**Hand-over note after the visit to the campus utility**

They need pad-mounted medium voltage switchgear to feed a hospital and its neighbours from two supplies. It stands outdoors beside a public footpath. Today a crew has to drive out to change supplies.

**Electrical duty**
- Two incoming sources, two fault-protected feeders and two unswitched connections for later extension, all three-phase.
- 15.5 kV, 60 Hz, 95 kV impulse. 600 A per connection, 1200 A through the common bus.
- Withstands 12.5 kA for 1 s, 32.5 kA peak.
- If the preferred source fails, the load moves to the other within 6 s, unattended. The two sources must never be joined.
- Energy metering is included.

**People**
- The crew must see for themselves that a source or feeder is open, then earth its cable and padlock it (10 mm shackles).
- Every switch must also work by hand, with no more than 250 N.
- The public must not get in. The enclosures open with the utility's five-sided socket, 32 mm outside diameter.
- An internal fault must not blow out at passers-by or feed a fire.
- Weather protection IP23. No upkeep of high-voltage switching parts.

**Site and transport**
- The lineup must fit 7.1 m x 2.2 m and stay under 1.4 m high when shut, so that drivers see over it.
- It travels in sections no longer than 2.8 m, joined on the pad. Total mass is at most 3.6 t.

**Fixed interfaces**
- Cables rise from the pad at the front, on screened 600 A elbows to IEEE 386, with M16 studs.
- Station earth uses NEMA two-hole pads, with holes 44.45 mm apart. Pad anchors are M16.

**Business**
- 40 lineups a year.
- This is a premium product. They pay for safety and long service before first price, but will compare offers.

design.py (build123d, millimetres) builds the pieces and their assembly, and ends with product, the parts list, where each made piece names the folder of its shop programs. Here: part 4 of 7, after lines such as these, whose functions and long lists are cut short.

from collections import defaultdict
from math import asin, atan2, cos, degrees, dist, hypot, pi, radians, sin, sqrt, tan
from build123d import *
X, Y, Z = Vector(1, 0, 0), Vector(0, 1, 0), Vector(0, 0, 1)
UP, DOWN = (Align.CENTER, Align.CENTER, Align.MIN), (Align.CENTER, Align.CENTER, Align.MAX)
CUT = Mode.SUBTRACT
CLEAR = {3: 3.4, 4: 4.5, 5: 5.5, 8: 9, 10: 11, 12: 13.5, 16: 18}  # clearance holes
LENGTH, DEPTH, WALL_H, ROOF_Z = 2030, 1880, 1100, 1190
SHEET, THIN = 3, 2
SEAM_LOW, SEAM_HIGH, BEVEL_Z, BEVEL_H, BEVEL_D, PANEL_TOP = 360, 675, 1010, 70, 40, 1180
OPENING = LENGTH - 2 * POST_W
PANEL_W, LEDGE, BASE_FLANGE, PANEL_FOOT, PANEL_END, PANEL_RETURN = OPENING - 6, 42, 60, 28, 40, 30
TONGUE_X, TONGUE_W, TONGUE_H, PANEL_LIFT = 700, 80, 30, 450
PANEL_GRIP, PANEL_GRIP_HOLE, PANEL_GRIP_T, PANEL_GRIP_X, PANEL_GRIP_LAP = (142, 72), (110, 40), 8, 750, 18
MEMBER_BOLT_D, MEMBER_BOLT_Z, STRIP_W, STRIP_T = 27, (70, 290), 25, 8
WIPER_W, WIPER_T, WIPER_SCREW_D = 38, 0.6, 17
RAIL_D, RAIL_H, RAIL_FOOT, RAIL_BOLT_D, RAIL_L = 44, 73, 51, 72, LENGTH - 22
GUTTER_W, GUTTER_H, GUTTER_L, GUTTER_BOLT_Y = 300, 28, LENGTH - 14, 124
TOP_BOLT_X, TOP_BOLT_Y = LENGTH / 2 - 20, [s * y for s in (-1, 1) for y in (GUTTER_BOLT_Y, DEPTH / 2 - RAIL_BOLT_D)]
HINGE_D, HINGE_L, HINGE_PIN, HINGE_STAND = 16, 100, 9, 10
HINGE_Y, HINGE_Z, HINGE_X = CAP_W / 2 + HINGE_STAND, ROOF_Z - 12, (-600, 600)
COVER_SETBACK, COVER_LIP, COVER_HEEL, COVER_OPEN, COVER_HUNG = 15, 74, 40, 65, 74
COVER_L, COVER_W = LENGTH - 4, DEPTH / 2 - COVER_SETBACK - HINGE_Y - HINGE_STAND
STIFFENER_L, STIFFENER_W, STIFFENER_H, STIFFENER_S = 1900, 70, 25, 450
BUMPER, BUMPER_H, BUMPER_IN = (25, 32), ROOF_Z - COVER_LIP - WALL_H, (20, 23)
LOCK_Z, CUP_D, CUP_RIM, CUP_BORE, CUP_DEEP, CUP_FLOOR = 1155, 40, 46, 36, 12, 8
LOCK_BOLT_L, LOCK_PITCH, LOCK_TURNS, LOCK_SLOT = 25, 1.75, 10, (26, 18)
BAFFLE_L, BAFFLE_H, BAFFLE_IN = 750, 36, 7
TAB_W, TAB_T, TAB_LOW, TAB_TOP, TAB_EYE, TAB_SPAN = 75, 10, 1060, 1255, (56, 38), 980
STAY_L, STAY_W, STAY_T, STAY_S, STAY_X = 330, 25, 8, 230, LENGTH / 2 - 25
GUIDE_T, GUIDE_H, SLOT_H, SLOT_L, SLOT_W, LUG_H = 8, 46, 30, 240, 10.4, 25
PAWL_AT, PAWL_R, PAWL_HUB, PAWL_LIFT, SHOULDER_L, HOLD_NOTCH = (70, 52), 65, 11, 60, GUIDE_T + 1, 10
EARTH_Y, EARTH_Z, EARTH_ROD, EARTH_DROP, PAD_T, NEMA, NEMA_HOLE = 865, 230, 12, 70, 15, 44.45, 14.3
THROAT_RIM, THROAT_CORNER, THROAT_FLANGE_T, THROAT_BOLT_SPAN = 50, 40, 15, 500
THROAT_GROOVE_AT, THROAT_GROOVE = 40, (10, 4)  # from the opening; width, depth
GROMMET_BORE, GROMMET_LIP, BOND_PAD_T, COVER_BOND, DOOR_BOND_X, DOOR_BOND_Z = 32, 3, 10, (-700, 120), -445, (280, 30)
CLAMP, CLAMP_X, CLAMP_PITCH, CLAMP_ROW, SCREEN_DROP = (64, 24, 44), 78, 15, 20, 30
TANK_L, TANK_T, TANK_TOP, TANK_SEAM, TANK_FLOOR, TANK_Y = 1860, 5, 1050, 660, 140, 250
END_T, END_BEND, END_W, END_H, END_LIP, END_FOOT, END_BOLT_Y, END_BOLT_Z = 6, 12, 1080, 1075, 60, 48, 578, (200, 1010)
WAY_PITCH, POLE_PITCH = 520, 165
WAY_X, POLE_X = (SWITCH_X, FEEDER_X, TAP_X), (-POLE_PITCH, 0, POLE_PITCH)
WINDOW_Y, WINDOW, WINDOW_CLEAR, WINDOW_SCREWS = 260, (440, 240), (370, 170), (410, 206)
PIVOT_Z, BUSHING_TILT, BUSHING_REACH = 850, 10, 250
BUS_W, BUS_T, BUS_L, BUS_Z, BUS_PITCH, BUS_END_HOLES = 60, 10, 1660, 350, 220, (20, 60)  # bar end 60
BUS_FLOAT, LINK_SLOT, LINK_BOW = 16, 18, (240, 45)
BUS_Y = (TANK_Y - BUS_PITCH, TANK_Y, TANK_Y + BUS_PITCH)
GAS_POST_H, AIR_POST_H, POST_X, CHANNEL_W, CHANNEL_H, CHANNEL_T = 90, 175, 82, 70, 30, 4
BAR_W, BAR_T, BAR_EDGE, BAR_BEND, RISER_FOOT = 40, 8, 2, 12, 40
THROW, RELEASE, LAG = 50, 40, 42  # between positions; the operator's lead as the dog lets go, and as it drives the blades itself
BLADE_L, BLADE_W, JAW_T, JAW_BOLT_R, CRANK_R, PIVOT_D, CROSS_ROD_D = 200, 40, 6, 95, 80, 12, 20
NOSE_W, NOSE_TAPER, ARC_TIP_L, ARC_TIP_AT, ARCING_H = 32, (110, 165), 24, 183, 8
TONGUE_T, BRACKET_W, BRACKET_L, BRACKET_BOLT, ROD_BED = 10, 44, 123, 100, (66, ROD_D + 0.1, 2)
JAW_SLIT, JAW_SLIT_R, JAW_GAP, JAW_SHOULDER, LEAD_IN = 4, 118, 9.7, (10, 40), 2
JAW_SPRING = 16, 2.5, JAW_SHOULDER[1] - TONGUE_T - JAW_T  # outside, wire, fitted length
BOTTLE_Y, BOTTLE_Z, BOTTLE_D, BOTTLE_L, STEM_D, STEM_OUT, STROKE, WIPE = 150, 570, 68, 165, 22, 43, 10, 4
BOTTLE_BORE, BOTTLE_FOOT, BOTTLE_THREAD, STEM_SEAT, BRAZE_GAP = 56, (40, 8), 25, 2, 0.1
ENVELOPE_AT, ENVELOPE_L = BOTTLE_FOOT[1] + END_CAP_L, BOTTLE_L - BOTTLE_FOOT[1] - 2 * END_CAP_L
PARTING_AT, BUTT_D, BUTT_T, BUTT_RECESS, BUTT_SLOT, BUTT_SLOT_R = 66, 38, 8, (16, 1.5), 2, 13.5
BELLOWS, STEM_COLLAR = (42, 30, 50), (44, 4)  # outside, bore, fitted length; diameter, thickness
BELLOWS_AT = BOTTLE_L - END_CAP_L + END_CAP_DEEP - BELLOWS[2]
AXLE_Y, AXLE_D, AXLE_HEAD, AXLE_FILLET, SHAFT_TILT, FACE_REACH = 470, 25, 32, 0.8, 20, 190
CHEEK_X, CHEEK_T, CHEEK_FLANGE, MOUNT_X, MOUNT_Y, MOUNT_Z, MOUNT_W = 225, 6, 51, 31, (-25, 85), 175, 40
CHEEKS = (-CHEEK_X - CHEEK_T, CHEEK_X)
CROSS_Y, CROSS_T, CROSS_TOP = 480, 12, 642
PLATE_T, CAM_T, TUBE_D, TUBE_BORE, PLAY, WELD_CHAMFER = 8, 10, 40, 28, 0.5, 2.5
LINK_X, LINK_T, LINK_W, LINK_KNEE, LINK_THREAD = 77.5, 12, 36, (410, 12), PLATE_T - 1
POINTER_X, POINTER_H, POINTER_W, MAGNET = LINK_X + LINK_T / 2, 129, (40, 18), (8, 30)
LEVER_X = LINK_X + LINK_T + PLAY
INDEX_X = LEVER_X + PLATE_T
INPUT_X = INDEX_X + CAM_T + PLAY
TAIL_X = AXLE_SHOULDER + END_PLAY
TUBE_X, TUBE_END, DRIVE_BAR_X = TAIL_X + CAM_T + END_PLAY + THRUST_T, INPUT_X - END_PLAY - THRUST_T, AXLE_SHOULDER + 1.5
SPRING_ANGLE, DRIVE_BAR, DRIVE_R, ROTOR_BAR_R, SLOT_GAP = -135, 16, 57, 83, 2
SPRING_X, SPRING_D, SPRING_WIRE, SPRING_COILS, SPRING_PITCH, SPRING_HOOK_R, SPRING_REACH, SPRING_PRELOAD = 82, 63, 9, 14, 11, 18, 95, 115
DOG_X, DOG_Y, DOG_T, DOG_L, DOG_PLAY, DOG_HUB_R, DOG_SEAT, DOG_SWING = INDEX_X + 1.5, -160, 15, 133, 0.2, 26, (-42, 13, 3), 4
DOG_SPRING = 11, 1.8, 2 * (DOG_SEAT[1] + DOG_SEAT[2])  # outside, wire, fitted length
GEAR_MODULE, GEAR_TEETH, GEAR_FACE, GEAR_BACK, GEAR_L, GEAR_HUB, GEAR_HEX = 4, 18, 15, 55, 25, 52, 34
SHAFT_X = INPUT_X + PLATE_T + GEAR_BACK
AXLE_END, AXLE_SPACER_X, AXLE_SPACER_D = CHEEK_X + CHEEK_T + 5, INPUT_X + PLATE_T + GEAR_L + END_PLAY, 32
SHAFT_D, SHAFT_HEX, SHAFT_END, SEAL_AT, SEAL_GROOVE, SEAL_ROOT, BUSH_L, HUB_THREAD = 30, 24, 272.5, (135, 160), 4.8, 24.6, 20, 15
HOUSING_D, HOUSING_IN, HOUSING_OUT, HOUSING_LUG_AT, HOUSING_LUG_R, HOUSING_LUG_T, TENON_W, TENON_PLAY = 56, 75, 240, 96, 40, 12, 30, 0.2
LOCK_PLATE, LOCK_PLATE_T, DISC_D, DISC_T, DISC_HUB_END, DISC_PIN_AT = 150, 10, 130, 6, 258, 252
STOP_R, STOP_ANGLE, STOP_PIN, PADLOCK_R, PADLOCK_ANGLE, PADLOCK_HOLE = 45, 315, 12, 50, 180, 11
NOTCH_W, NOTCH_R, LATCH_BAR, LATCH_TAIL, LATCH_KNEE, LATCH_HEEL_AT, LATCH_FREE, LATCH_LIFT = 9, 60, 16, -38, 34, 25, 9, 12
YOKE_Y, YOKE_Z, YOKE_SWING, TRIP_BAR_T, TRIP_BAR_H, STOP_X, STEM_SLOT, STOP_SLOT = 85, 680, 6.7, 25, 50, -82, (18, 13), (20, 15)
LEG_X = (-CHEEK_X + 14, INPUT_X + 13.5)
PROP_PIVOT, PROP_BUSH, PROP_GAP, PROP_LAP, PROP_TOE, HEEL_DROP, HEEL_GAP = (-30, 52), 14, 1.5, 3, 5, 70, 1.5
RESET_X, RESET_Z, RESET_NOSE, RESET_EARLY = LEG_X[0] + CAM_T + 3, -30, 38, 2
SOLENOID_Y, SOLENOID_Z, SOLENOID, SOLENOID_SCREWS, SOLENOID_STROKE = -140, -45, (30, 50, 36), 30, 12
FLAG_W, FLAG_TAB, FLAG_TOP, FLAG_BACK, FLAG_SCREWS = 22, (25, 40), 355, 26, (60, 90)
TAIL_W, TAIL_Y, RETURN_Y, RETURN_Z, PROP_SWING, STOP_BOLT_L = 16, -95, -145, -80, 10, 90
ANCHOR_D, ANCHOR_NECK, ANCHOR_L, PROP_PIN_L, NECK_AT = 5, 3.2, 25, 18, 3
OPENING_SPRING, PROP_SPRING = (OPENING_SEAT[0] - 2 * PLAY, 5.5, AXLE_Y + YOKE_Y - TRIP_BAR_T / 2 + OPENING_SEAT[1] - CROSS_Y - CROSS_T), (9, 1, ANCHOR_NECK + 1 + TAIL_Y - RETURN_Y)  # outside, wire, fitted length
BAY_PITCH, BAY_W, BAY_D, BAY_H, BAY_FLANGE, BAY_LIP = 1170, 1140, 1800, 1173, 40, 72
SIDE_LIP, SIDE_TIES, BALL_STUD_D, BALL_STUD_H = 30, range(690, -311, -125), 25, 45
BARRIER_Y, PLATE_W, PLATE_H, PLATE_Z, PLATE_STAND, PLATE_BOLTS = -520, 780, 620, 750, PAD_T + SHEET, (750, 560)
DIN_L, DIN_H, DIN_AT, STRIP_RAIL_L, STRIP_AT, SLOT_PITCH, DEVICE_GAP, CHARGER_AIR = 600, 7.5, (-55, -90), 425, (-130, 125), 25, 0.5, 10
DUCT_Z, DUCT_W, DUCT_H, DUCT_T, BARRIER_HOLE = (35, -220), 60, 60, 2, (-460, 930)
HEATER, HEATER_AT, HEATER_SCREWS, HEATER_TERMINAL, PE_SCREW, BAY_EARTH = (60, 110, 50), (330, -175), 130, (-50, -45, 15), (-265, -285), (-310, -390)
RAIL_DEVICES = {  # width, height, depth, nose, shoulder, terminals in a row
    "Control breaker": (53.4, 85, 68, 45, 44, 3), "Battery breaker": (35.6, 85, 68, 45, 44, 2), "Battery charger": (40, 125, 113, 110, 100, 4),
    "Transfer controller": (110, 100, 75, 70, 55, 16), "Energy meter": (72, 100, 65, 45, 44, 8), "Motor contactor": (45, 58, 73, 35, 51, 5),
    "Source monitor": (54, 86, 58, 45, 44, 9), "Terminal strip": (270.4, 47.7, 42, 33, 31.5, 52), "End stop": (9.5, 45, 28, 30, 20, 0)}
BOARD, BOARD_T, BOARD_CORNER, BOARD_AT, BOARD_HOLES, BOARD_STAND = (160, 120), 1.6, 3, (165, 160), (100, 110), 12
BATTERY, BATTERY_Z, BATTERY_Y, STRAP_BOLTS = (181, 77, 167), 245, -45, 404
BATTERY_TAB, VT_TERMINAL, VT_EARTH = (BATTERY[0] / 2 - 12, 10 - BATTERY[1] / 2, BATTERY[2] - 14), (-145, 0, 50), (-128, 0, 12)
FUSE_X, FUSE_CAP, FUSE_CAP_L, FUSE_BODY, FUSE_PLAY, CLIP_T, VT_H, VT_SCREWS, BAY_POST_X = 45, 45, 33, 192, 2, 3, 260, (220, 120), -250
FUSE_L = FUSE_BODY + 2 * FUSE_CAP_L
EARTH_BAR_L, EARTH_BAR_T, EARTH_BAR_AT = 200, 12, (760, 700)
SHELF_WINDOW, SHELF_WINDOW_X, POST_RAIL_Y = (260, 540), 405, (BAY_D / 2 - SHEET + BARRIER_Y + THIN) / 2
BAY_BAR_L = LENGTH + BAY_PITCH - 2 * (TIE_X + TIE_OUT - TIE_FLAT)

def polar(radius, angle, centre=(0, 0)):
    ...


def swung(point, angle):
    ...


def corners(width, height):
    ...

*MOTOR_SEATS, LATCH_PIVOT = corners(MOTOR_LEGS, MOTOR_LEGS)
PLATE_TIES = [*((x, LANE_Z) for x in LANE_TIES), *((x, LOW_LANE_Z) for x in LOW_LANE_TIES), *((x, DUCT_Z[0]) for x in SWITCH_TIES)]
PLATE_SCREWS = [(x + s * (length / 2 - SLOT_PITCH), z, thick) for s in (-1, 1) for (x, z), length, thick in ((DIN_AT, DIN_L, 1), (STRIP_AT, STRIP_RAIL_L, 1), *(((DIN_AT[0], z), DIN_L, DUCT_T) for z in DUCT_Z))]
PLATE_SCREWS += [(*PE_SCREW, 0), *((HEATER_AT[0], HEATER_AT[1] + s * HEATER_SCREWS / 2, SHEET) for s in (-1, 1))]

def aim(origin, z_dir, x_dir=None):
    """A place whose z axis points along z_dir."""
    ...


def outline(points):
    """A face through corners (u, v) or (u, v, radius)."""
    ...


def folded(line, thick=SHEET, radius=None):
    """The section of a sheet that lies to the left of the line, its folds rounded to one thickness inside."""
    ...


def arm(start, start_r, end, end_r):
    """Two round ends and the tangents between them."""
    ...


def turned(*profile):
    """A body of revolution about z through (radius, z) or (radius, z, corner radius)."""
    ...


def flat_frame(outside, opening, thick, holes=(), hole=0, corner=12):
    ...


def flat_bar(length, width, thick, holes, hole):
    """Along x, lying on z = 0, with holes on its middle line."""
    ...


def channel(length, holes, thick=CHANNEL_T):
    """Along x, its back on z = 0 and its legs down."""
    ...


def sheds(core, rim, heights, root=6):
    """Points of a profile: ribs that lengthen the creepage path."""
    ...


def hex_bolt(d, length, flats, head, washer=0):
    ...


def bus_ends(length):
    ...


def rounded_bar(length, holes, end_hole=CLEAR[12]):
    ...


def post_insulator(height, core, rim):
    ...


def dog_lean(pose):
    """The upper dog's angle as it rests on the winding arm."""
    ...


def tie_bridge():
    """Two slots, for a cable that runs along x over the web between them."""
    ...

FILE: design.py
def make_post_rail():
    return channel(BAY_D - 2 * (SHEET + POST_RAIL_Y), [y - POST_RAIL_Y for y in BUS_Y])


def make_air_post_insulator():
    return post_insulator(AIR_POST_H, 56, 84)


def make_bay_bar():
    """From the tie bushing, bar end 60, to its post, round which it ends far from the wall"""
    with BuildPart() as bar:
        add(rounded_bar(BAY_BAR_L, (0, BAY_POST_X)))
        extrude(arm((BAY_POST_X, 0), BUS_W / 2 + 1, (BAY_BAR_L, 0), BUS_W / 2 + 1), amount=2 * BUS_T, both=True, mode=Mode.INTERSECT)
    return bar.part


def make_bay_earth_bar():
    """Its upper holes lie on an earth pad about its origin; the lower pair is a NEMA two-hole pad for the station's earth"""
    with BuildPart() as bar:
        with Locations((EARTH_BAR_L / 4, 0)):
            add(flat_bar(EARTH_BAR_L, BAR_W, EARTH_BAR_T, [(a * EARTH_BAR_L / 2 + b * NEMA) / 2 for a in (-1, 1) for b in (-1, 1)], NEMA_HOLE))
    return bar.part


def make_bus_link():
    """Copper foils, press-welded into a pad at each end. Its bow and its slots take up the tanks' setting and the copper's growth"""
    half, (span, rise) = BAY_BAR_L / 2, LINK_BOW
    with BuildPart() as link:
        with BuildSketch(Plane.XZ):
            add(folded([(-half, 0), (-span / 2, 0), (0, rise), (span / 2, 0), (half, 0)], BUS_T, 100))
        extrude(amount=BUS_W / 2, both=True)
        with BuildSketch():
            with Locations(*((x, 0) for x in bus_ends(BAY_BAR_L))):
                SlotOverall(LINK_SLOT, CLEAR[12])
        extrude(amount=BUS_T, mode=CUT)
    return link.part


def make_earthing_ball():
    """Takes a clamp of the portable earth while the fuses are changed"""
    with BuildPart() as ball:
        add(hex_bolt(12, 25, 27, 10))
        Cylinder(7.5, BALL_STUD_H - BALL_STUD_D / 2, align=UP)
        with Locations((0, 0, BALL_STUD_H - BALL_STUD_D / 2)):
            Sphere(BALL_STUD_D / 2)
    return ball.part


def make_voltage_transformer():
    """Cast resin, line to earth; base on z = 0, primary terminal on top, secondary box with its fuse holder toward -x.
    The primary's neutral end and the base come out at the earthing screw under that box."""
    with BuildPart() as unit:
        with BuildSketch():
            RectangleRounded(VT_SCREWS[0] + 30, VT_SCREWS[1] + 28, 10)
        extrude(amount=25)
        with BuildSketch(Plane.XZ):
            add(outline([(-105, 25), (105, 25), (100, 185, 50), (-100, 185, 50)]))
        extrude(amount=68, both=True)
        add(turned((0, 180), (28, 180), *sheds(52, 76, (205, 230)), (20, VT_H), (6, VT_H), (6, VT_H - 22), (0, VT_H - 22)))
        with Locations((-120, 0, 50)):
            Box(50, 90, 45)
        with Locations(aim((-125, 45, 50), Y)):
            Cylinder(10, 16, align=UP)
        with Locations(aim(VT_EARTH, -X)):
            Cylinder(9, 4, align=DOWN)
            add(hex_bolt(8, 12, 13, 5.3))
        with Locations(*corners(*VT_SCREWS)):
            Cylinder(5, 22, align=UP, mode=CUT)
    return unit.part


def make_fuse():
    cap, body = FUSE_CAP / 2, 26
    return turned((0, 0), (cap, 0, 1), (cap, FUSE_CAP_L), (body, FUSE_CAP_L), (body, FUSE_L - FUSE_CAP_L), (cap, FUSE_L - FUSE_CAP_L), (cap, FUSE_L, 1), (0, FUSE_L))


def make_fuse_clip():
    """Bolted at its origin; the sprung jaws open toward +x."""
    with BuildPart() as clip:
        with BuildSketch():
            add(arm((0, 0), 18, (FUSE_X, 0), FUSE_CAP / 2 + 3))
            Circle(CLEAR[12] / 2, mode=CUT)
        extrude(amount=CLIP_T)
        with BuildSketch(Plane.XY.offset(CLIP_T)):
            with Locations((FUSE_X, 0)):
                Circle(FUSE_CAP / 2 + 1.5)
                Circle(FUSE_CAP / 2, mode=CUT)
            with Locations((FUSE_X + 5.5, 0)):
                Rectangle(FUSE_CAP, 2 * FUSE_CAP, align=(Align.MIN, Align.CENTER), mode=CUT)
        extrude(amount=FUSE_CAP_L - 3)
    return clip.part


def make_mounting_plate():
    """Its face is z = 0"""
    with BuildPart() as plate:
        with Locations((0, 0, -SHEET)):
            add(flat_frame((PLATE_W, PLATE_H), None, SHEET, corners(*PLATE_BOLTS), CLEAR[10]))
        with Locations(*(screw[:2] for screw in PLATE_SCREWS)):
            Hole(2.5)
        with Locations(BOARD_AT):
            with Locations(*corners(*BOARD_HOLES)):
                Hole(1.5)
        with BuildSketch():
            with Locations(*PLATE_TIES):
                add(tie_bridge())
        extrude(amount=-SHEET, mode=CUT)
    return plate.part


def din_rail(length):
    """Top hat 35 x 7.5."""
    with BuildPart() as rail:
        with BuildSketch(Plane.YZ):
            add(folded([(-17.5, 6.5), (-13.5, 6.5), (-13.5, 0), (13.5, 0), (13.5, 6.5), (17.5, 6.5)], 1, 0.8))
        extrude(amount=length / 2, both=True)
        with BuildSketch():
            with GridLocations(SLOT_PITCH, 0, length // SLOT_PITCH - 1, 1):
                SlotOverall(15, 5.3)
        extrude(amount=1, mode=CUT)
    return rail.part


def make_wiring_duct():
    with BuildPart() as duct:
        Box(DIN_L, DUCT_W, DUCT_H, align=UP)
        with Locations((0, 0, DUCT_T)):
            Box(DIN_L, DUCT_W - 2 * DUCT_T, DUCT_H, align=UP, mode=CUT)
        with Locations((0, 0, 10)):
            with GridLocations(SLOT_PITCH, 0, DIN_L // SLOT_PITCH - 1, 1):
                Box(12, DUCT_W, DUCT_H, align=UP, mode=CUT)
        with GridLocations(DIN_L - 2 * SLOT_PITCH, 0, 2, 1):
            Hole(CLEAR[5] / 2)
    return duct.part


def make_duct_cover():
    with BuildPart() as cover:
        with Locations((0, 0, DUCT_H + 1.5)):
            Box(DIN_L, DUCT_W + 3, 8, align=DOWN)
        Box(DIN_L, DUCT_W, DUCT_H, align=UP, mode=CUT)
    return cover.part


def rail_device(width, height, depth, nose, shoulder, ways):
    """A unit with a DIN foot, whose floor is z = 0, and a row of terminal mouths above and below."""
    with BuildPart() as unit:
        with BuildSketch(Plane.YZ):
            half = [(17.6, 0), (17.6, -1.2), (16, -1.2), (16, -5.5), (height / 2, -5.5), (height / 2, shoulder), (nose / 2, shoulder), (nose / 2, depth)]
            add(outline([*half, *((-y, z) for y, z in half[::-1])]))
        extrude(amount=width / 2, both=True)
        if ways:
            with Locations((0, 0, shoulder / 2)):
                with GridLocations(width / ways, height, ways, 2):
                    Box(0.6 * width / ways, 16, 6, mode=CUT)
    return unit.part


def make_terminal_strip():
    """Sold ready stacked between its two end brackets."""
    terminals, bracket = RAIL_DEVICES["Terminal strip"], RAIL_DEVICES["End stop"]
    with BuildPart() as strip:
        add(rail_device(*terminals))
        with GridLocations(terminals[0] + bracket[0], 0, 2, 1):
            add(rail_device(*bracket))
    return strip.part


def make_cabinet_heater():
    """A finned body on a foot with two ears; its terminals face -x."""
    x, y, z = HEATER_TERMINAL
    with BuildPart() as heater:
        Box(*HEATER, align=UP)
        with Locations((0, 0, 20)):
            with GridLocations(8, 0, 7, 1):
                Box(5, *HEATER[1:], align=UP, mode=CUT)
        add(flat_frame((30, HEATER_SCREWS + 14), None, SHEET, [(0, s * HEATER_SCREWS / 2) for s in (-1, 1)], CLEAR[5], 4))
        with Locations((x, y, z)):
            Box(-x - HEATER[0] / 2, 20, 16, align=(Align.MIN, Align.CENTER, Align.CENTER))
    return heater.part


def make_control_board():
    """Overcurrent control: it lives on the current transformers and fires the trip solenoid"""
    return flat_frame(BOARD, None, BOARD_T, corners(*BOARD_HOLES), 3.2, BOARD_CORNER)


def make_board_standoff():
    """Screws into the plate; the board snaps over its split barb."""
    top = BOARD_STAND + BOARD_T + 0.1
    with BuildPart() as standoff:
        add(hex_bolt(3, 6, 5.5, BOARD_STAND))
        add(turned((0, BOARD_STAND), (1.55, BOARD_STAND), (1.55, top), (1.95, top), (1.1, top + 3), (0, top + 3)))
        with Locations((0, 0, BOARD_STAND - 3)):
            Box(1, 8, 8, align=UP, mode=CUT)
    return standoff.part


def make_battery():
    with BuildPart() as battery:
        Box(*BATTERY, align=UP)
        with Locations(*((s * BATTERY_TAB[0], *BATTERY_TAB[1:]) for s in (-1, 1))):
            Box(24, 20, 14, align=UP, mode=CUT)
            Box(6.3, 0.8, 8, align=UP)
    return battery.part


def make_battery_shelf():
    with BuildPart() as shelf:
        with BuildSketch(Plane.YZ):
            add(folded([(2 * BATTERY_Y, 20), (2 * BATTERY_Y, 0), (0, 0), (0, 70)]))
        extrude(amount=STRAP_BOLTS / 2 + 25, both=True)
        with Locations((-STRAP_BOLTS / 2, BATTERY_Y), (STRAP_BOLTS / 2, BATTERY_Y)):
            Hole(CLEAR[8] / 2)
    return shelf.part


def make_battery_strap():
    half, end = BATTERY[0] + 2, STRAP_BOLTS / 2 + 15
    with BuildPart() as strap:
        with BuildSketch(Plane.XZ):
            add(folded([(-end, 0), (-half, 0), (-half, BATTERY[2]), (half, BATTERY[2]), (half, 0), (end, 0)], THIN))
        extrude(amount=15, both=True)
        with GridLocations(STRAP_BOLTS, 0, 2, 1):
            Hole(CLEAR[8] / 2)
    return strap.part


# ---------------------------------------------------------------- Layout: where each copy stands, what holds and moves it, and when it goes in

PLACES, BODIES = defaultdict(list), defaultdict(list, frame=[])
JOINS, JOINTS, STOPS, LOOPS, COUPLES, FOLLOWERS, SPRINGS, BENDS, DRIVES, TOOLS, MOUNTED, ORDER, HARNESSES = ([] for _ in range(13))
CABLE_RAILS = {}
FLIP, REARWARD = Rot(180, 0, 0), [Y * 1000]


def put(piece, place, body="frame"):
    PLACES[piece].append(place)
    BODIES[body].append(f"{piece}-{len(PLACES[piece])}")
    return BODIES[body][-1]


def puts(piece, places, body="frame"):
    return [put(piece, place, body) for place in places]


def copies(piece, shape):
    return [place * shape for place in PLACES[piece]]


def place_of(copy):
    piece, number = copy.rsplit("-", 1)
    return PLACES[piece][int(number) - 1]


def latest(piece, count=1):
    """The copies of a piece that were put last."""
    return [f"{piece}-{len(PLACES[piece]) - back}" for back in reversed(range(count))]


def listed(names):
    return [names] if isinstance(names, str) else list(names)


def spot(at, *point):
    return [round(v, 3) for v in (at * Pos(*point or (0, 0, 0))).position]


def heading(at, direction):
    return [round(v, 6) for v in (at * Pos(direction)).position - at.position]


def join(names, other, how):
    JOINS.extend([name, other, how] for name in listed(names))


def joint(name, kind, on, at, axis, travel, **more):
    """The body that it moves takes the joint's name."""
    JOINTS.append({"name": name, "type": kind, "on": on, "moves": name, "at": spot(at), "axis": heading(at, axis), **({"range": travel} if travel else {}), **more})


def stop(name, value, *between):
    STOPS.append({"joint": name, "at": value, "between": between})


def fit(names, at, direction, travel):
    return {"put": listed(names), "from": heading(at, direction), "travel": travel}


def lead(names, at, *moves):
    """A step whose way in is several straight moves, given from the place outward."""
    return {"put": listed(names), "path": [heading(at, move) for move in moves]}


def group(name, steps):
    ORDER.append({"group": name, "steps": steps})
    return "@" + name


def screwed(piece, seats, travel=50, body="frame", reach=()):
    """Pieces that go on along their seats' z; reach is the rest of the way out of a closed room."""
    names = puts(piece, seats, body)
    return [lead(names, Pos(), Vector(heading(seats[0], Z * travel)), *reach) if reach else fit(names, seats[0], Z, travel)]


def cast_round(resins, inserts, at):
    """Inserts laid in the mould, and the resin poured round them: each casting holds the first insert and one of the others."""
    for resin, own in zip(resins, inserts[1:]):
        for insert in (inserts[0], own):
            join(resin, insert, "overmould")
    return group(resins[0], [{"put": inserts[:1]}, fit(inserts[1:], at, Z, 400), {"put": resins, "in_place": "poured"}])


def coil_spring(piece, at, length, first, second):
    """Along z of its place, from the first body to the second."""
    spring = put(piece, at, first)
    SPRINGS.append({"copy": spring, "from": [first, spot(at)], "to": [second, spot(at, 0, 0, length)]})
    return spring


def hooked_spring(piece, length, at, pins, first, second):
    """An extension spring over two pins that lie along x, from the first body to the second."""
    start, end = (Vector(pin) for pin in pins)
    return coil_spring(piece, at * aim((start + end) / 2, end - start, X.cross(end - start)) * Pos(0, 0, -length / 2), length, first, second)


def hinges(seats, fixed, leaf, body, turn):
    """Each seat has z along the pin and x toward the fixed piece; turn brings x to the leaf."""
    pins, sockets = puts("Hinge pin half", seats), puts("Hinge socket half", [s * Rot(0, 0, turn) for s in seats], body)
    join(pins, fixed, "weld")
    join(sockets, leaf, "weld")
    return pins + sockets


def stay(name, at, pivot, slot, swing, lug_body, guide_body, track):
    """A stay in the xy plane of a hinge's place: it turns on a lug at pivot and slides in a guide at y = slot, whose end it meets after swing.
    The guide is welded on toward -y and the lug toward +y; the stay lies on the -z side of both."""
    shut, opened = (u + sqrt(STAY_L**2 - (v - slot) ** 2) for u, v in (pivot, swung(pivot, swing)))
    lug = put("Stay lug", at * Pos(pivot[0], pivot[1] + LUG_H) * Rot(0, 0, 180), lug_body)
    guide = put(track, at * Pos(opened, slot - SLOT_H), guide_body)
    face = GUIDE_T / 2 + PLAY
    bar = put("Stay", at * aim((*pivot, -face), Z, (shut - pivot[0], slot - pivot[1], 0)), name)
    screws = puts("Stay screw", [at * Pos(*p, face) for p in (pivot, (shut, slot))], name)
    joint(name, "hinge", lug_body, at * Pos(*pivot), Z, None)
    LOOPS.append({"type": "slot", "between": [guide_body, name], "at": spot(at, shut, slot, 0), "axis": heading(at, Z), "along": heading(at, X)})
    return lug, guide, bar, screws

def side_wall(piece, at, side):
    """A wall with what is welded to it; it is bolted to the tank's end plate from inside. Gives it, its earth pad's seat, the steps on its bench and those that put it on."""
    outward, earth = Rot(0, 0, 180 * (side < 0)), at * aim((side * (LENGTH / 2 - SHEET), -EARTH_Y, EARTH_Z), -X * side, -Z)
    wall, pad = put(piece, at * Pos(side * LENGTH / 2, 0) * outward), put("Earth pad", earth)
    tabs = puts("Lifting tab", [at * Pos(side * LENGTH / 2, TANK_Y + d * TAB_SPAN / 2, TAB_LOW) * outward for d in (-1, 1)])
    seats = [at * aim((side * (LENGTH / 2 - SHEET), TANK_Y + d * END_BOLT_Y, z), -X * side, Z) for d in (-1, 1) for z in END_BOLT_Z]
    bars = puts("Wall bar", [at * aim((side * (LENGTH / 2 - SHEET - PAD_T / 2) - d * PAD_T / 2, TANK_Y + d * END_BOLT_Y, sum(END_BOLT_Z) / 2), X * d, Z) for d in (-1, 1)])
    baffles = puts("Wall baffle", [at * Pos(side * (LENGTH / 2 - BAFFLE_IN - SHEET / 2), d * (GUTTER_W + BAFFLE_L + 1) / 2, WALL_H) for d in (-1, 1)])
    flanges = [] if piece == "End wall" else [put("Throat flange", at * aim((side * LENGTH / 2, TANK_Y, BUS_Z), X * side))]
    strips = puts("Post nut strip", [at * aim((side * (OPENING / 2 + SHEET), d * (DEPTH / 2 - MEMBER_BOLT_D), sum(MEMBER_BOLT_Z) / 2), X * side, Z) for d in (-1, 1)])
    top = put("Top nut strip", at * aim((side * TOP_BOLT_X, 0, WALL_H - SHEET), -Z, Y))
    join([pad, top, *tabs, *flanges, *bars, *strips, *baffles], wall, "weld")
    bench = [{"put": [wall]}, *(lead(strip, at, -Y * d * 60, -X * side * 80) for strip, d in zip(strips, (-1, 1))), fit([*tabs, *flanges], at, X * side, 30), fit([*bars, pad, top], at, -X * side, 60)]
    bench.append(fit(baffles, at, Z, 50))
    for flange in flanges:
        bench += screwed("Throat gasket", [place_of(flange) * Pos(0, 0, THROAT_FLANGE_T - THROAT_GROOVE[1])])
        join(latest("Throat gasket"), flange, "glue")
    return wall, earth * Pos(0, 0, PAD_T), bench, [fit(group(wall, bench), at, X * side, 350), *screwed("Bolt M10x16", [seat * Pos(0, 0, PAD_T + END_T) for seat in seats], 40)]


def earth_rod(number, at, seats):
    """Across the cable compartment, with a clamp for each way. Gives its step and the bolts of each end."""
    brackets, rod = puts("Earth rod bracket", seats), put("Earth rod", seats[0] * Pos(EARTH_DROP, 0))
    clamps = puts("Earth clamp", [at * Pos(way + CLAMP_X, -EARTH_Y, EARTH_Z - EARTH_DROP) for way in WAY_X])
    join(brackets, rod, "solder")  # silver-brazed by torch
    join(clamps, rod, "clamp")
    brazed = group(f"earth rod {number}", [{"put": [rod]}, *(fit(clamp, at, X, LENGTH) for clamp in clamps), *(fit(bracket, seat, -Z, 30) for bracket, seat in zip(brackets, seats))])
    return lead(brazed, Pos(), X * 60, -Y * 200), [screwed("Bolt M12x20", [seat * Pos(d * NEMA / 2, 0, BAR_T) for d in (-1, 1)]) for seat in seats]


def enclosure_side(name, at, walls, wall_bench, cap):
    """The strips, rail and cover on the -y side; walls are the left and the right one as seen from there.
    All is welded on before coating: the stay's guide on the right wall's bench, the hinge pins on the cap's.
    Gives the steps before the roof support goes on, the step of the pins, and the steps after."""
    cover, bolt, catch, upper, middle = (f"{name} {part}" for part in ("cover", "cover bolt", "pawl", "top panel", "middle panel"))
    face = at * Pos(0, -DEPTH / 2)
    member, panels = put("Lower member", face), [put("Middle panel", face * Pos(0, 0, SEAM_LOW), middle), put("Top panel", face * Pos(0, 0, SEAM_HIGH), upper)]
    MOUNTED.append(member)
    strips = []
    for strip, body, above, z in ((member, "frame", panels[0], SEAM_LOW), (panels[0], middle, panels[1], SEAM_HIGH)):
        ledge = face * Pos(TONGUE_X, 0, z - SHEET)
        wiper = put("Earthing spring", ledge, body)
        BENDS.append([wiper, above])
        strips.append(group(strip, [{"put": [strip]}, fit(wiper, at, Y, 60), *screwed("Screw M4x6", [ledge * Pos(0, WIPER_SCREW_D, -WIPER_T) * FLIP], 60, body)]))
    grip_y = BEVEL_D + PANEL_RETURN - PANEL_GRIP_LAP + PANEL_GRIP[1] / 2
    grips = puts("Panel grip", [face * Pos(s * PANEL_GRIP_X, grip_y, PANEL_TOP - SHEET - PANEL_GRIP_T) for s in (-1, 1)], upper)
    join(grips, panels[1], "weld")
    strips.append(group(panels[1], [{"put": [panels[1]]}, fit(grips, at, -Z, 60)]))
    early, late = [fit(strips[0], at, -Y, 100)], [lead(strip, at, Z * 50, -Y * 150) for strip in strips[1:]]
    for s in (-1, 1):
        early += screwed("Bolt M8x20", [face * aim((s * (OPENING / 2 - SHEET), MEMBER_BOLT_D, z), -X * s) for z in MEMBER_BOLT_Z])
    early.append(fit(put("Top rail", face * Pos(0, RAIL_D, WALL_H)), at, Z, 200))
    early += screwed("Bolt M8x20", [face * Pos(s * TOP_BOLT_X, RAIL_BOLT_D, WALL_H + SHEET) for s in (-1, 1)], 26)

    axis, lip = at * Pos(0, -HINGE_Y, HINGE_Z), face * aim((0, COVER_SETBACK, LOCK_Z), -Y)
    lid = put("Roof cover", at * Pos(0, -HINGE_Y - HINGE_STAND - COVER_W / 2, ROOF_Z) * Rot(0, 180, 0), cover)
    stiffener, cup = put("Cover stiffener", at * Pos(0, -HINGE_Y - STIFFENER_S, ROOF_Z - SHEET) * FLIP, cover), put("Lock cup", lip, cover)
    bumpers = puts("Cover bumper", [face * Pos(s * (LENGTH / 2 - BUMPER_IN[0]), BUMPER_IN[1], WALL_H) for s in (-1, 1)])
    joint(cover, "hinge", "frame", axis, -X, [0, COVER_OPEN])
    opening = JOINTS[-1]
    pivot, slot = (STAY_S, ROOF_Z - SHEET - LUG_H - HINGE_Z), WALL_H + SLOT_H - HINGE_Z
    lug, guide, bar, screws = stay(f"{name} stay", axis * aim((STAY_X, 0, 0), -X, -Y), pivot, slot, COVER_OPEN, cover, "frame", "Cover stay guide")
    ear = PLACES["Cover stay guide"][-1] * Pos(*PAWL_AT, GUIDE_T / 2)
    pawl = put("Stay pawl", ear * Pos(0, 0, PLAY), catch)
    joint(catch, "hinge", "frame", ear * Pos(0, 0, GUIDE_T / 2), -Z, [0, PAWL_LIFT])
    FOLLOWERS.append({"joint": catch, "between": [pawl, screws[1]], "toward": -1})
    opening["holds_by"] = [screws[1], pawl]
    stop(cover, 0, lid, bumpers[1])
    stop(cover, COVER_OPEN, screws[1], guide)
    pad = put("Bonding pad", at * Pos(COVER_BOND[0], -HINGE_Y - COVER_BOND[1], ROOF_Z - SHEET) * FLIP, cover)
    join([stiffener, cup, lug, pad], lid, "weld")
    join(guide, walls[1], "weld")
    for wall, bumper in zip(walls, bumpers):
        join(bumper, wall, "glue")
    wall_bench.insert(1, fit(guide, at, Z, 60))
    halves = hinges([axis * aim((x, 0, 0), X) for x in HINGE_X], cap, lid, cover, 180)
    bench = [{"put": [lid]}, fit([stiffener, lug, pad], at, -Z, 100), fit(cup, at, -Y, 50), fit(halves[2:], at, Y, 40)]
    leaf = group(cover, bench + screwed("Screw M5x8", [place_of(pad) * Pos(0, 0, BOND_PAD_T)], 100, cover))
    late += [fit(pawl, ear, Z, 30), *screwed("Pawl screw", [ear * Pos(0, 0, SHOULDER_L)])]
    late += [fit(bar, at, Z, 200), fit(bumpers, at, Z, 100)]
    # the raised cover slides onto its pins; shut, it is kept there by the baffles, and open, by its stay
    late.append(lead(leaf, at, X * 0.4 * HINGE_L, Z * 200) | {"turn": {"at": spot(axis), "axis": heading(at, -X), "angle": COVER_HUNG}})
    late += [lead(screw, at, -X * 30, -Z * 15, -Y * (DEPTH / 2 - 125 - HINGE_Y - s), -Z * ROOF_Z) for screw, s in zip(screws, (STAY_S, STAY_S + STAY_L))]
    screw = put("Pentahead bolt", lip * Pos(0, 0, -CUP_DEEP), bolt)
    late.append(fit(screw, lip, Z, 60))
    freed = {bolt: 360 * LOCK_TURNS}
    opening["after"] = freed
    joint(bolt, "screw", cover, lip, Z, [0, round(360 * (LOCK_BOLT_L + 1) / LOCK_PITCH)], pitch=LOCK_PITCH, comes_out=True)
    for body, first, panel, below in ((upper, {}, panels[1], panels[0]), (middle, {upper: PANEL_LIFT}, panels[0], member)):
        joint(body, "slide", "frame", face, Z, [0, PANEL_LIFT], comes_out=True, holds_by="hand", after={**freed, cover: COVER_OPEN, **first})
        stop(body, 0, panel, below)
    return early, fit(halves[:2], at, -Y, 40), late


def bushings(kind, rod, plate, seats, wall):
    """Three are cast on one flange, in a mould that sets their pitch and their rods' flats. Their collars centre in the tank's holes,
    and the flange is welded on round its rim only, with a chill bar between seam and resin."""
    resins, flange = puts(kind, seats), put(plate, aim(seats[1].position, heading(seats[1], Z), seats[2].position - seats[0].position))
    join(flange, wall, "weld")
    return resins, fit(cast_round(resins, [flange, *puts(rod, seats)], seats[1]), seats[1], Z, 300)


def operating_shaft(name, seat, hood, pose):
    """The shaft through the operating face, with its seals, bushes and position disc."""
    body, turned_to = f"{name} operator", seat * Rot(0, 0, pose)
    housing, plate = put("Seal housing", seat * Pos(0, 0, HOUSING_IN)), put("Lock plate", seat * Pos(0, 0, HOUSING_OUT))
    bushes = puts("Shaft bush", [seat * Pos(0, 0, z) for z in (HOUSING_IN, HOUSING_OUT - BUSH_L)])
    pin, lug = put("Stop pin", seat * Pos(*polar(STOP_R, STOP_ANGLE), HOUSING_OUT - LOCK_PLATE_T)), put("Housing lug", seat * Pos(0, 0, HOUSING_LUG_AT))
    join([hood, plate, lug], housing, "weld")
    join(bushes, housing, "press")
    join(pin, plate, "press")
    shaft, gear = put("Operating shaft", turned_to, body), put("Mitre gear", turned_to * Rot(0, 0, 180 / GEAR_TEETH), body)
    rings = puts("Shaft O-ring", [seat * Pos(0, 0, z) for z in SEAL_AT], body)
    disc = put("Position disc", turned_to * Pos(0, 0, HOUSING_OUT + PLAY), body)
    cross_pin = put("Disc pin", turned_to * aim((0, -20, DISC_PIN_AT), Y), body)
    join([disc, shaft], cross_pin, "press")
    # the inner bush goes on the shaft first and is pressed home by its collar, so that the O-rings meet only the housing's lead-in
    inner = group(f"{name} shaft", [{"put": [shaft]}, fit(bushes[0], seat, Z, 220), fit(rings, seat, Z, 170), fit(gear, seat, -Z, 50), *screwed("Hub screw", [seat * Pos(0, 0, GEAR_BACK - GEAR_L) * FLIP], 30, body)])
    joint(body, "hinge", "frame", seat * Pos(0, 0, SEAL_AT[0]), Z, [-THROW - pose, THROW - pose], after={f"{name} rotor": 0})
    for end in JOINTS[-1]["range"]:
        stop(body, end, disc, pin)
    return gear, [fit(housing, seat, Z, 160), fit(plate, seat, Z, 40), fit(lug, seat, -Z, 50), fit([bushes[1], pin], seat, Z, 40),
                  fit(inner, seat, -Z, 220), fit(disc, seat, Z, 60), fit(cross_pin, turned_to, Y, 100)]


def position_latch(name, base):
    """The earthing interlock: a way is earthed only while a hand holds it up."""
    body, pivot = f"{name} latch", base * Pos(*LATCH_PIVOT)
    latch = put("Position latch", base * Pos(0, 0, PLAY), body)
    joint(body, "hinge", "frame", pivot * Pos(0, 0, GUIDE_T / 2), -Z, [0, LATCH_LIFT], holds_by="hand")
    for end in (0, LATCH_LIFT):
        stop(body, end, latch, *latest("Position disc"))
    next(entry for entry in JOINTS if entry["name"] == f"{name} operator")["after"][body] = LATCH_FREE
    return [fit(latch, base, Z, 50), *screwed("Pawl screw", [pivot * Pos(0, 0, SHOULDER_L)])]


def blade_set(name, way, pose, watched):
    """Three blades on one cross rod, and the two links that drive it."""
    blades, links = f"{name} blades", (f"{name} left link", f"{name} right link")
    pivot = way * Pos(0, 0, PIVOT_Z)
    swing, crank, outer = pivot * Rot(pose, 0, 0), pivot * Pos(0, *polar(CRANK_R, 90 + pose)), TONGUE_T / 2 + JAW_T
    rod = put("Cross rod", crank * aim((-POLE_PITCH - 15, 0, 0), X), blades)
    bars = [put(piece, crank * Pos(x, 0, 0), link) for piece, link, x in zip(("Drive link", "Pointer link"), links, (-LINK_X - LINK_T, LINK_X))]
    bench = [{"put": [rod]}, fit(bars[0], way, -X, 150), fit(bars[1], way, X, 150)]
    if watched:
        bench += screwed("Pointer magnet", [crank * Pos(POINTER_X, WINDOW_Y, POINTER_H - MAGNET[1])], 50, links[1])
        join(latest("Pointer magnet"), bars[1], "glue")
    steps, pins, jaws = [], [], {}
    for x in POLE_X:
        lug = pivot * Pos(x, 0, 0) * Rot(-BUSHING_TILT, 0, 0)
        bracket = put("Hinge bracket", lug)
        steps += [fit(bracket, lug, Y, 100), *screwed("Joint bolt M12x25", [lug * aim((TONGUE_T / 2, -BRACKET_BOLT, 0), X)], 30)]
        pins.append(put("Pivot pin", pivot * aim((x - 15, 0, 0), X)))
        join(pins[-1], bracket, "press")
        jaws[x] = [put(piece, swing * Pos(x + d, 0, 0), blades) for piece, d in (("Tapped jaw", -outer), ("Blade jaw", TONGUE_T / 2))]
        join(jaws[x], rod, "glue")  # an elastic bond, cured on the brackets: the jaws give a little to their springs
        tip = put("Arcing tip", swing * Pos(x - outer, ARC_TIP_AT, -NOSE_W / 2), blades)
        join(tip, jaws[x][0], "solder")  # silver-brazed by torch
        jaws[x][0] = group(jaws[x][0], [{"put": jaws[x][:1]}, fit(tip, swing, -Z, 30)])
    bench[1:1] = [fit(jaws[0], way, X, 220)]
    bench += [fit(jaws[s * POLE_PITCH], way, X * s, 60) for s in (-1, 1)]
    seats = [swing * aim((x - TONGUE_T / 2, JAW_BOLT_R, 0), X) for x in POLE_X]
    springs = [coil_spring("Jaw spring", seat * Pos(0, 0, TONGUE_T + JAW_T), JAW_SPRING[2], blades, blades) for seat in seats]
    bench += [fit(puts("Jaw spacer", seats, blades), swing, -Z, 40), fit(springs, way, X, 20), *screwed("Jaw screw", [seat * Pos(0, 0, JAW_SHOULDER[1]) for seat in seats], 50, blades)]
    joint(blades, "hinge", "frame", pivot, X, None)
    for link, x in zip(links, (-LINK_X - LINK_T / 2, LINK_X + LINK_T / 2)):
        joint(link, "hinge", f"{name} rotor", crank * Pos(x, AXLE_Y), X, None)
        LOOPS.append({"between": [link, blades], "at": spot(crank, x, 0, 0), "axis": heading(way, X)})
    TOOLS.append({"on": jaws[0][1], "at": spot(swing, outer, ARC_TIP_AT, 0), "payload_kg": 0})
    return steps + [lead(group(blades, bench), way, Y * 60, -Z * 450), fit(pins, way, X, 40)]


def trip_gear(name, way, plate, cheek, tail, reset):
    """The yoke that works the bottles, and the prop and solenoid that let it go. Gives the bar and the steps before and after the axle goes in."""
    yoke, prop_body, trip = f"{name} yoke", f"{name} prop", f"{name} trip"
    axle, pivot = way * Pos(0, AXLE_Y, PIVOT_Z), way * Pos(0, AXLE_Y + YOKE_Y, YOKE_Z)
    bar_face = AXLE_Y + YOKE_Y - TRIP_BAR_T / 2
    lugs, legs = puts("Yoke lug", [pivot * Pos(x + CAM_T + PLAY, 0, 0) for x in LEG_X]), puts("Yoke leg", [pivot * Pos(x, 0, 0) for x in LEG_X], yoke)
    bar = put("Trip bar", way * aim((0, bar_face, BOTTLE_Z), Y), yoke)
    rollers = puts("Cam follower", [axle * aim((LEG_X[0], YOKE_Y, 0), -X), axle * aim((LEG_X[0] + CAM_T, YOKE_Y, RESET_Z), X)], yoke)
    join(lugs, plate, "weld")
    join(legs, bar, "weld")
    seat = way * aim((STOP_X, CROSS_Y + CROSS_T, BOTTLE_Z), Y)
    opener, limit = coil_spring("Opening spring", seat, OPENING_SPRING[2], "frame", yoke), put("Stop bolt", seat * Pos(0, 0, STOP_BOLT_L))
    bench = [{"put": [bar]}, fit(legs, way, Z, 60), fit([rollers[0], put("Trip flag", place_of(legs[1]), yoke)], way, -X, 30), fit(rollers[1], way, X, 30)]
    bench += screwed("Screw M4x12", [place_of(legs[1]) * aim((-THIN, 0, z), -X) for z in FLAG_SCREWS], 30, yoke)
    early = [fit(lugs, way, Y, 150), fit(opener, way, Y, 150), fit(group(yoke, bench), way, Y, 300)]
    early += [*screwed("Pivot screw", [pivot * aim((x + 2 * CAM_T + 2 * PLAY, 0, 0), X) for x in LEG_X], 30, yoke), fit(limit, way, Y, 120)]

    mount, fulcrum, tip = axle * Pos(-CHEEK_X, SOLENOID_Y, SOLENOID_Z), axle * Pos(PLAY - CHEEK_X, *PROP_PIVOT), PROP_PIN_L + PLAY - CHEEK_X
    stroke = mount * aim((SOLENOID[0] / 2, 0, 0), Y)
    coil, plunger = put("Trip solenoid", mount), put("Trip plunger", stroke, trip)
    prop, bush = put("Trip prop", fulcrum, prop_body), put("Prop bush", fulcrum * aim((0, 0, 0), X), prop_body)
    pin = put("Prop pin", axle * aim((tip - PROP_PIN_L, TAIL_Y, RETURN_Z), X), prop_body)
    join([bush, pin], prop, "press")
    late = [lead([coil, plunger], way, X * 10, -Y * 200), *screwed("Screw M4x12", [mount * aim((-CHEEK_T, s * SOLENOID_SCREWS / 2, 0), -X) for s in (-1, 1)])]
    late += [lead(group(prop_body, [{"put": [prop]}, fit([bush, pin], way, X, 30)]), way, Z * 80, -Y * 300), *screwed("Pivot screw", [fulcrum * aim((CAM_T + PLAY, 0, 0), X)], 30)]
    late += screwed("Spring anchor", [axle * aim((tip - ANCHOR_L, RETURN_Y, RETURN_Z), X)], 30)
    join(latest("Spring anchor"), cheek, "press")
    returner = hooked_spring("Prop spring", PROP_SPRING[2], axle, [(tip - NECK_AT, y, RETURN_Z) for y in (RETURN_Y, TAIL_Y)], "frame", prop_body)
    over = round(-degrees(HEEL_GAP / HEEL_DROP), 1)
    joint(trip, "slide", "frame", stroke, Z, [0, SOLENOID_STROKE])
    joint(prop_body, "hinge", "frame", fulcrum * Pos(CAM_T / 2, 0, 0), X, [0, PROP_SWING])
    joint(yoke, "hinge", "frame", pivot, X, [over, YOKE_SWING], after={f"{name} operator": -THROW, trip: SOLENOID_STROKE})
    FOLLOWERS.append({"joint": prop_body, "between": [prop, plunger, tail], "toward": -1})
    FOLLOWERS.append({"joint": yoke, "between": [rollers[1], reset], "pushed": True})
    stop(yoke, over, legs[0], plate)
    stop(yoke, YOKE_SWING, bar, limit)
    DRIVES.append({"joint": trip, "by": [coil, plunger], "rated": 100, "peak": 150, "speed": 1200, "brake": False})
    return bar, early, [*late, lead(returner, way, X * 20, -Z * 300)]


def dogs(name, way, pose, cams):
    """The pair of dogs on their shaft, ahead of the index cam and the winding arm. Gives the upper one and the steps."""
    pivot, bodies = way * Pos(0, AXLE_Y + DOG_Y, PIVOT_Z), (f"{name} upper dog", f"{name} lower dog")
    middle = pivot * Pos(DOG_X + DOG_T / 2, 0, 0)
    pair = [put("Dog", middle * Rot(0, 90 - 90 * s, 0) * Rot(dog_lean(s * pose) - dog_lean(0), 0, 0) * Pos(-DOG_T / 2, 0, 0), body) for s, body in zip((1, -1), bodies)]
    for dog, body, s in zip(pair, bodies, (1, -1)):
        joint(body, "hinge", "frame", middle * Pos(-s * DOG_T / 4, 0, 0), X * s, [DOG_SWING * (steps - s * pose / THROW) for steps in (-1.2, 2)])
        FOLLOWERS.append({"joint": body, "between": [dog, *cams], "toward": -1})
    top, bottom = (Vector(on(dog, DOG_T / 2, DOG_SEAT[0], DOG_SPRING[2] / 2)) for dog in pair)
    spring = coil_spring("Dog spring", aim(top, bottom - top), DOG_SPRING[2], *bodies)
    peg = group(f"{name} dogs", [{"put": [spring]}, *(fit(dog, place_of(dog), Z, 60) for dog in pair)])
    spacer, shaft = put("Dog spacer", pivot * aim((DOG_X + DOG_T + PLAY / 2, 0, 0), X)), put("Dog shaft", pivot * aim((0, 0, 0), X))
    steps = [fit(spacer, way, -Y, 80), fit(peg, way, -Y, 180), fit(shaft, way, -X, 500)]
    return pair[0], steps + screwed("Hub screw", [pivot * aim((CHEEK_X + CHEEK_T + PLAY / 2, 0, 0), X)])


def mechanism(name, way, hood, shaft_gear, pose, trips):
    """The gear winds the drive spring while a dog holds the rotor; then the winding arm lifts that dog, the spring throws the blades home, and the other dog drops in behind them."""
    winder, rotor = f"{name} winder", f"{name} rotor"
    axle = way * Pos(0, AXLE_Y, PIVOT_Z)
    swing, pad = axle * Rot(pose, 0, 0), put("Mechanism pad", axle * Pos(0, 0, MOUNT_Z))
    cheeks, plate = [put(piece, axle * Pos(x, 0, 0)) for piece, x in zip(("Cheek", "Gear cheek"), CHEEKS)], put("Cross plate", way * Pos(0, CROSS_Y, BOTTLE_Z))
    join(pad, hood, "weld")
    join(cheeks, plate, "weld")

    hollow, rotor_bar = put("Rotor tube", swing * aim((TUBE_X, 0, 0), X), rotor), put("Rotor bar", swing * aim((-INDEX_X, *polar(ROTOR_BAR_R, SPRING_ANGLE)), X), rotor)
    left, right, cam = (put(piece, swing * Pos(x, 0, 0), rotor) for piece, x in (("Rotor lever", -INDEX_X), ("Spring lever", LEVER_X), ("Index cam", INDEX_X)))
    reset = [put("Reset cam", swing * Pos(RESET_X, 0, 0), rotor)] if trips else []
    bushes = puts("Thrust bush", [axle * aim((TUBE_X, 0, 0), -X), axle * aim((TUBE_END, 0, 0), X)], rotor)
    join([left, *reset], hollow, "weld")
    join(rotor_bar, left, "weld")
    join(bushes, hollow, "press")
    coils, aside = swing * aim((SPRING_X, 0, 0), X, (0, *polar(1, SPRING_ANGLE))), (DRIVE_BAR + SPRING_WIRE) / 2
    spring = put("Drive spring", coils, rotor)
    SPRINGS.append({"copy": spring, "from": [rotor, spot(coils, SPRING_REACH, aside, 0)], "to": [winder, spot(coils, SPRING_REACH, -aside, -SPRING_COILS * SPRING_PITCH)], "window": True})
    rotor_steps = [{"put": [hollow]}, fit([left, *reset], way, -X, 150), fit(rotor_bar, way, X, 30), fit(bushes[0], way, -X, 40), fit(bushes[1], way, X, 40)]
    rotor_steps += [fit(piece, way, X, 220) for piece in (spring, right, cam)]

    mesh = (0, *polar(1, SHAFT_TILT))
    sleeve, bush = (put(piece, swing * aim((INPUT_X + x, 0, 0), X, mesh), winder) for piece, x in (("Input sleeve", 0), ("Axle bush", (PLATE_T + GEAR_L - BUSH_L) / 2)))
    crank, gear = put("Winding arm", swing * Pos(INPUT_X, 0, 0), winder), put("Mitre gear", swing * aim((SHAFT_X, 0, 0), -X, mesh), winder)
    tail = put("Tail arm", swing * Pos(TAIL_X, 0, 0), winder)
    drive_bar = put("Drive bar", swing * Rot(SPRING_ANGLE, 0, 0) * aim((DRIVE_BAR_X, DRIVE_R, 0), X), winder)
    join([sleeve, drive_bar], crank, "weld")
    join(bush, sleeve, "press")
    winder_steps = [{"put": [crank]}, fit(sleeve, way, X, 80), fit(drive_bar, way, -X, 30), fit(bush, way, X, 50), fit(gear, way, X, 50)]
    spacer = put("Axle spacer", axle * aim((AXLE_SPACER_X, 0, 0), X))
    turning = group(rotor, [*rotor_steps, fit(group(winder, winder_steps), way, X, 360), fit(tail, way, -X, 30), fit(spacer, way, X, 40)])

    joint(winder, "hinge", "frame", axle * Pos(INPUT_X + PLATE_T, 0, 0), X, None)
    dog, dog_steps = dogs(name, way, pose, [crank, cam])
    joint(rotor, "hinge", winder, axle, X, [-LAG, LAG], after={f"{name} operator": -pose}, holds_by=[dog, cam])  # it runs on the axle, beside the winder
    COUPLES.append({"follows": winder, "drive": f"{name} operator", "ratio": 1, "between": [gear, shaft_gear]})
    for end in (-LAG, LAG):
        stop(rotor, end, right, drive_bar)

    bar, early, late = trip_gear(name, way, plate, cheeks[0], tail, *reset) if trips else (None, [], [])
    spindle = [fit(put("Axle", axle * aim((0, 0, 0), X)), way, -X, 500), *screwed("Hub screw", [axle * aim((CHEEK_X + CHEEK_T, 0, 0), X)])]
    bench = [{"put": [plate]}, fit(cheeks, way, Y, 300), *early, lead(turning, way, -Y * 350), *spindle, *late, *dog_steps]
    steps = [lead(group(f"{name} mechanism", bench), way, Vector(mesh) * -32, -Z * 100, X * 10, -Z * 900)]
    steps += screwed("Bolt M12x20", [axle * Pos(x + MOUNT_X, y, MOUNT_Z - CHEEK_T) * FLIP for x in CHEEKS for y in MOUNT_Y], 25, reach=(-Y * 290, -Z * 1000))
    for s in (-1, 1):
        steps += screwed("Link screw", [swing * aim((s * (LINK_X - PLAY), 0, CRANK_R), -X * s)], 40, rotor, (Y * 60, -Z * 950))
    return pad, bar, steps


def vacuum_bottle(name, at, body):
    """Stacked along z with filler foils, and brazed shut in one heat in the vacuum furnace."""
    parting = at * Pos(0, 0, PARTING_AT)
    stems = put("Fixed stem", at), put("Moving stem", at, body)
    contacts = put("Bottle contact", parting * FLIP), put("Bottle contact", parting, body)
    caps = put("Bottle end cap", at * Pos(0, 0, BOTTLE_FOOT[1])), put("Bellows end cap", at * Pos(0, 0, BOTTLE_L) * FLIP)
    ceramic, shield, guide = put("Bottle envelope", at * Pos(0, 0, ENVELOPE_AT)), put("Vapour shield", parting), put("Stem guide", at * Pos(0, 0, BOTTLE_L))
    bellows = coil_spring("Bottle bellows", at * Pos(0, 0, BELLOWS_AT + BELLOWS[2]) * FLIP, BELLOWS[2], "frame", body)
    join([*caps, shield], ceramic, "braze")
    # the bellows' other end is brazed to the moving stem's collar
    for pair in (*zip(contacts, stems), (stems[0], caps[0]), (bellows, caps[1])):
        join(*pair, "braze")
    join(guide, caps[1], "press")
    joint(body, "slide", "frame", at * Pos(0, 0, BOTTLE_L), Z, [0, STROKE + PLAY])
    stop(body, 0, *contacts[::-1])
    stack = caps[0], contacts[0], ceramic, shield, contacts[1], stems[1], bellows, caps[1], guide
    return group(name, [{"put": [stems[0]]}, *(fit(piece, at, Z, BOTTLE_L) for piece in stack)])
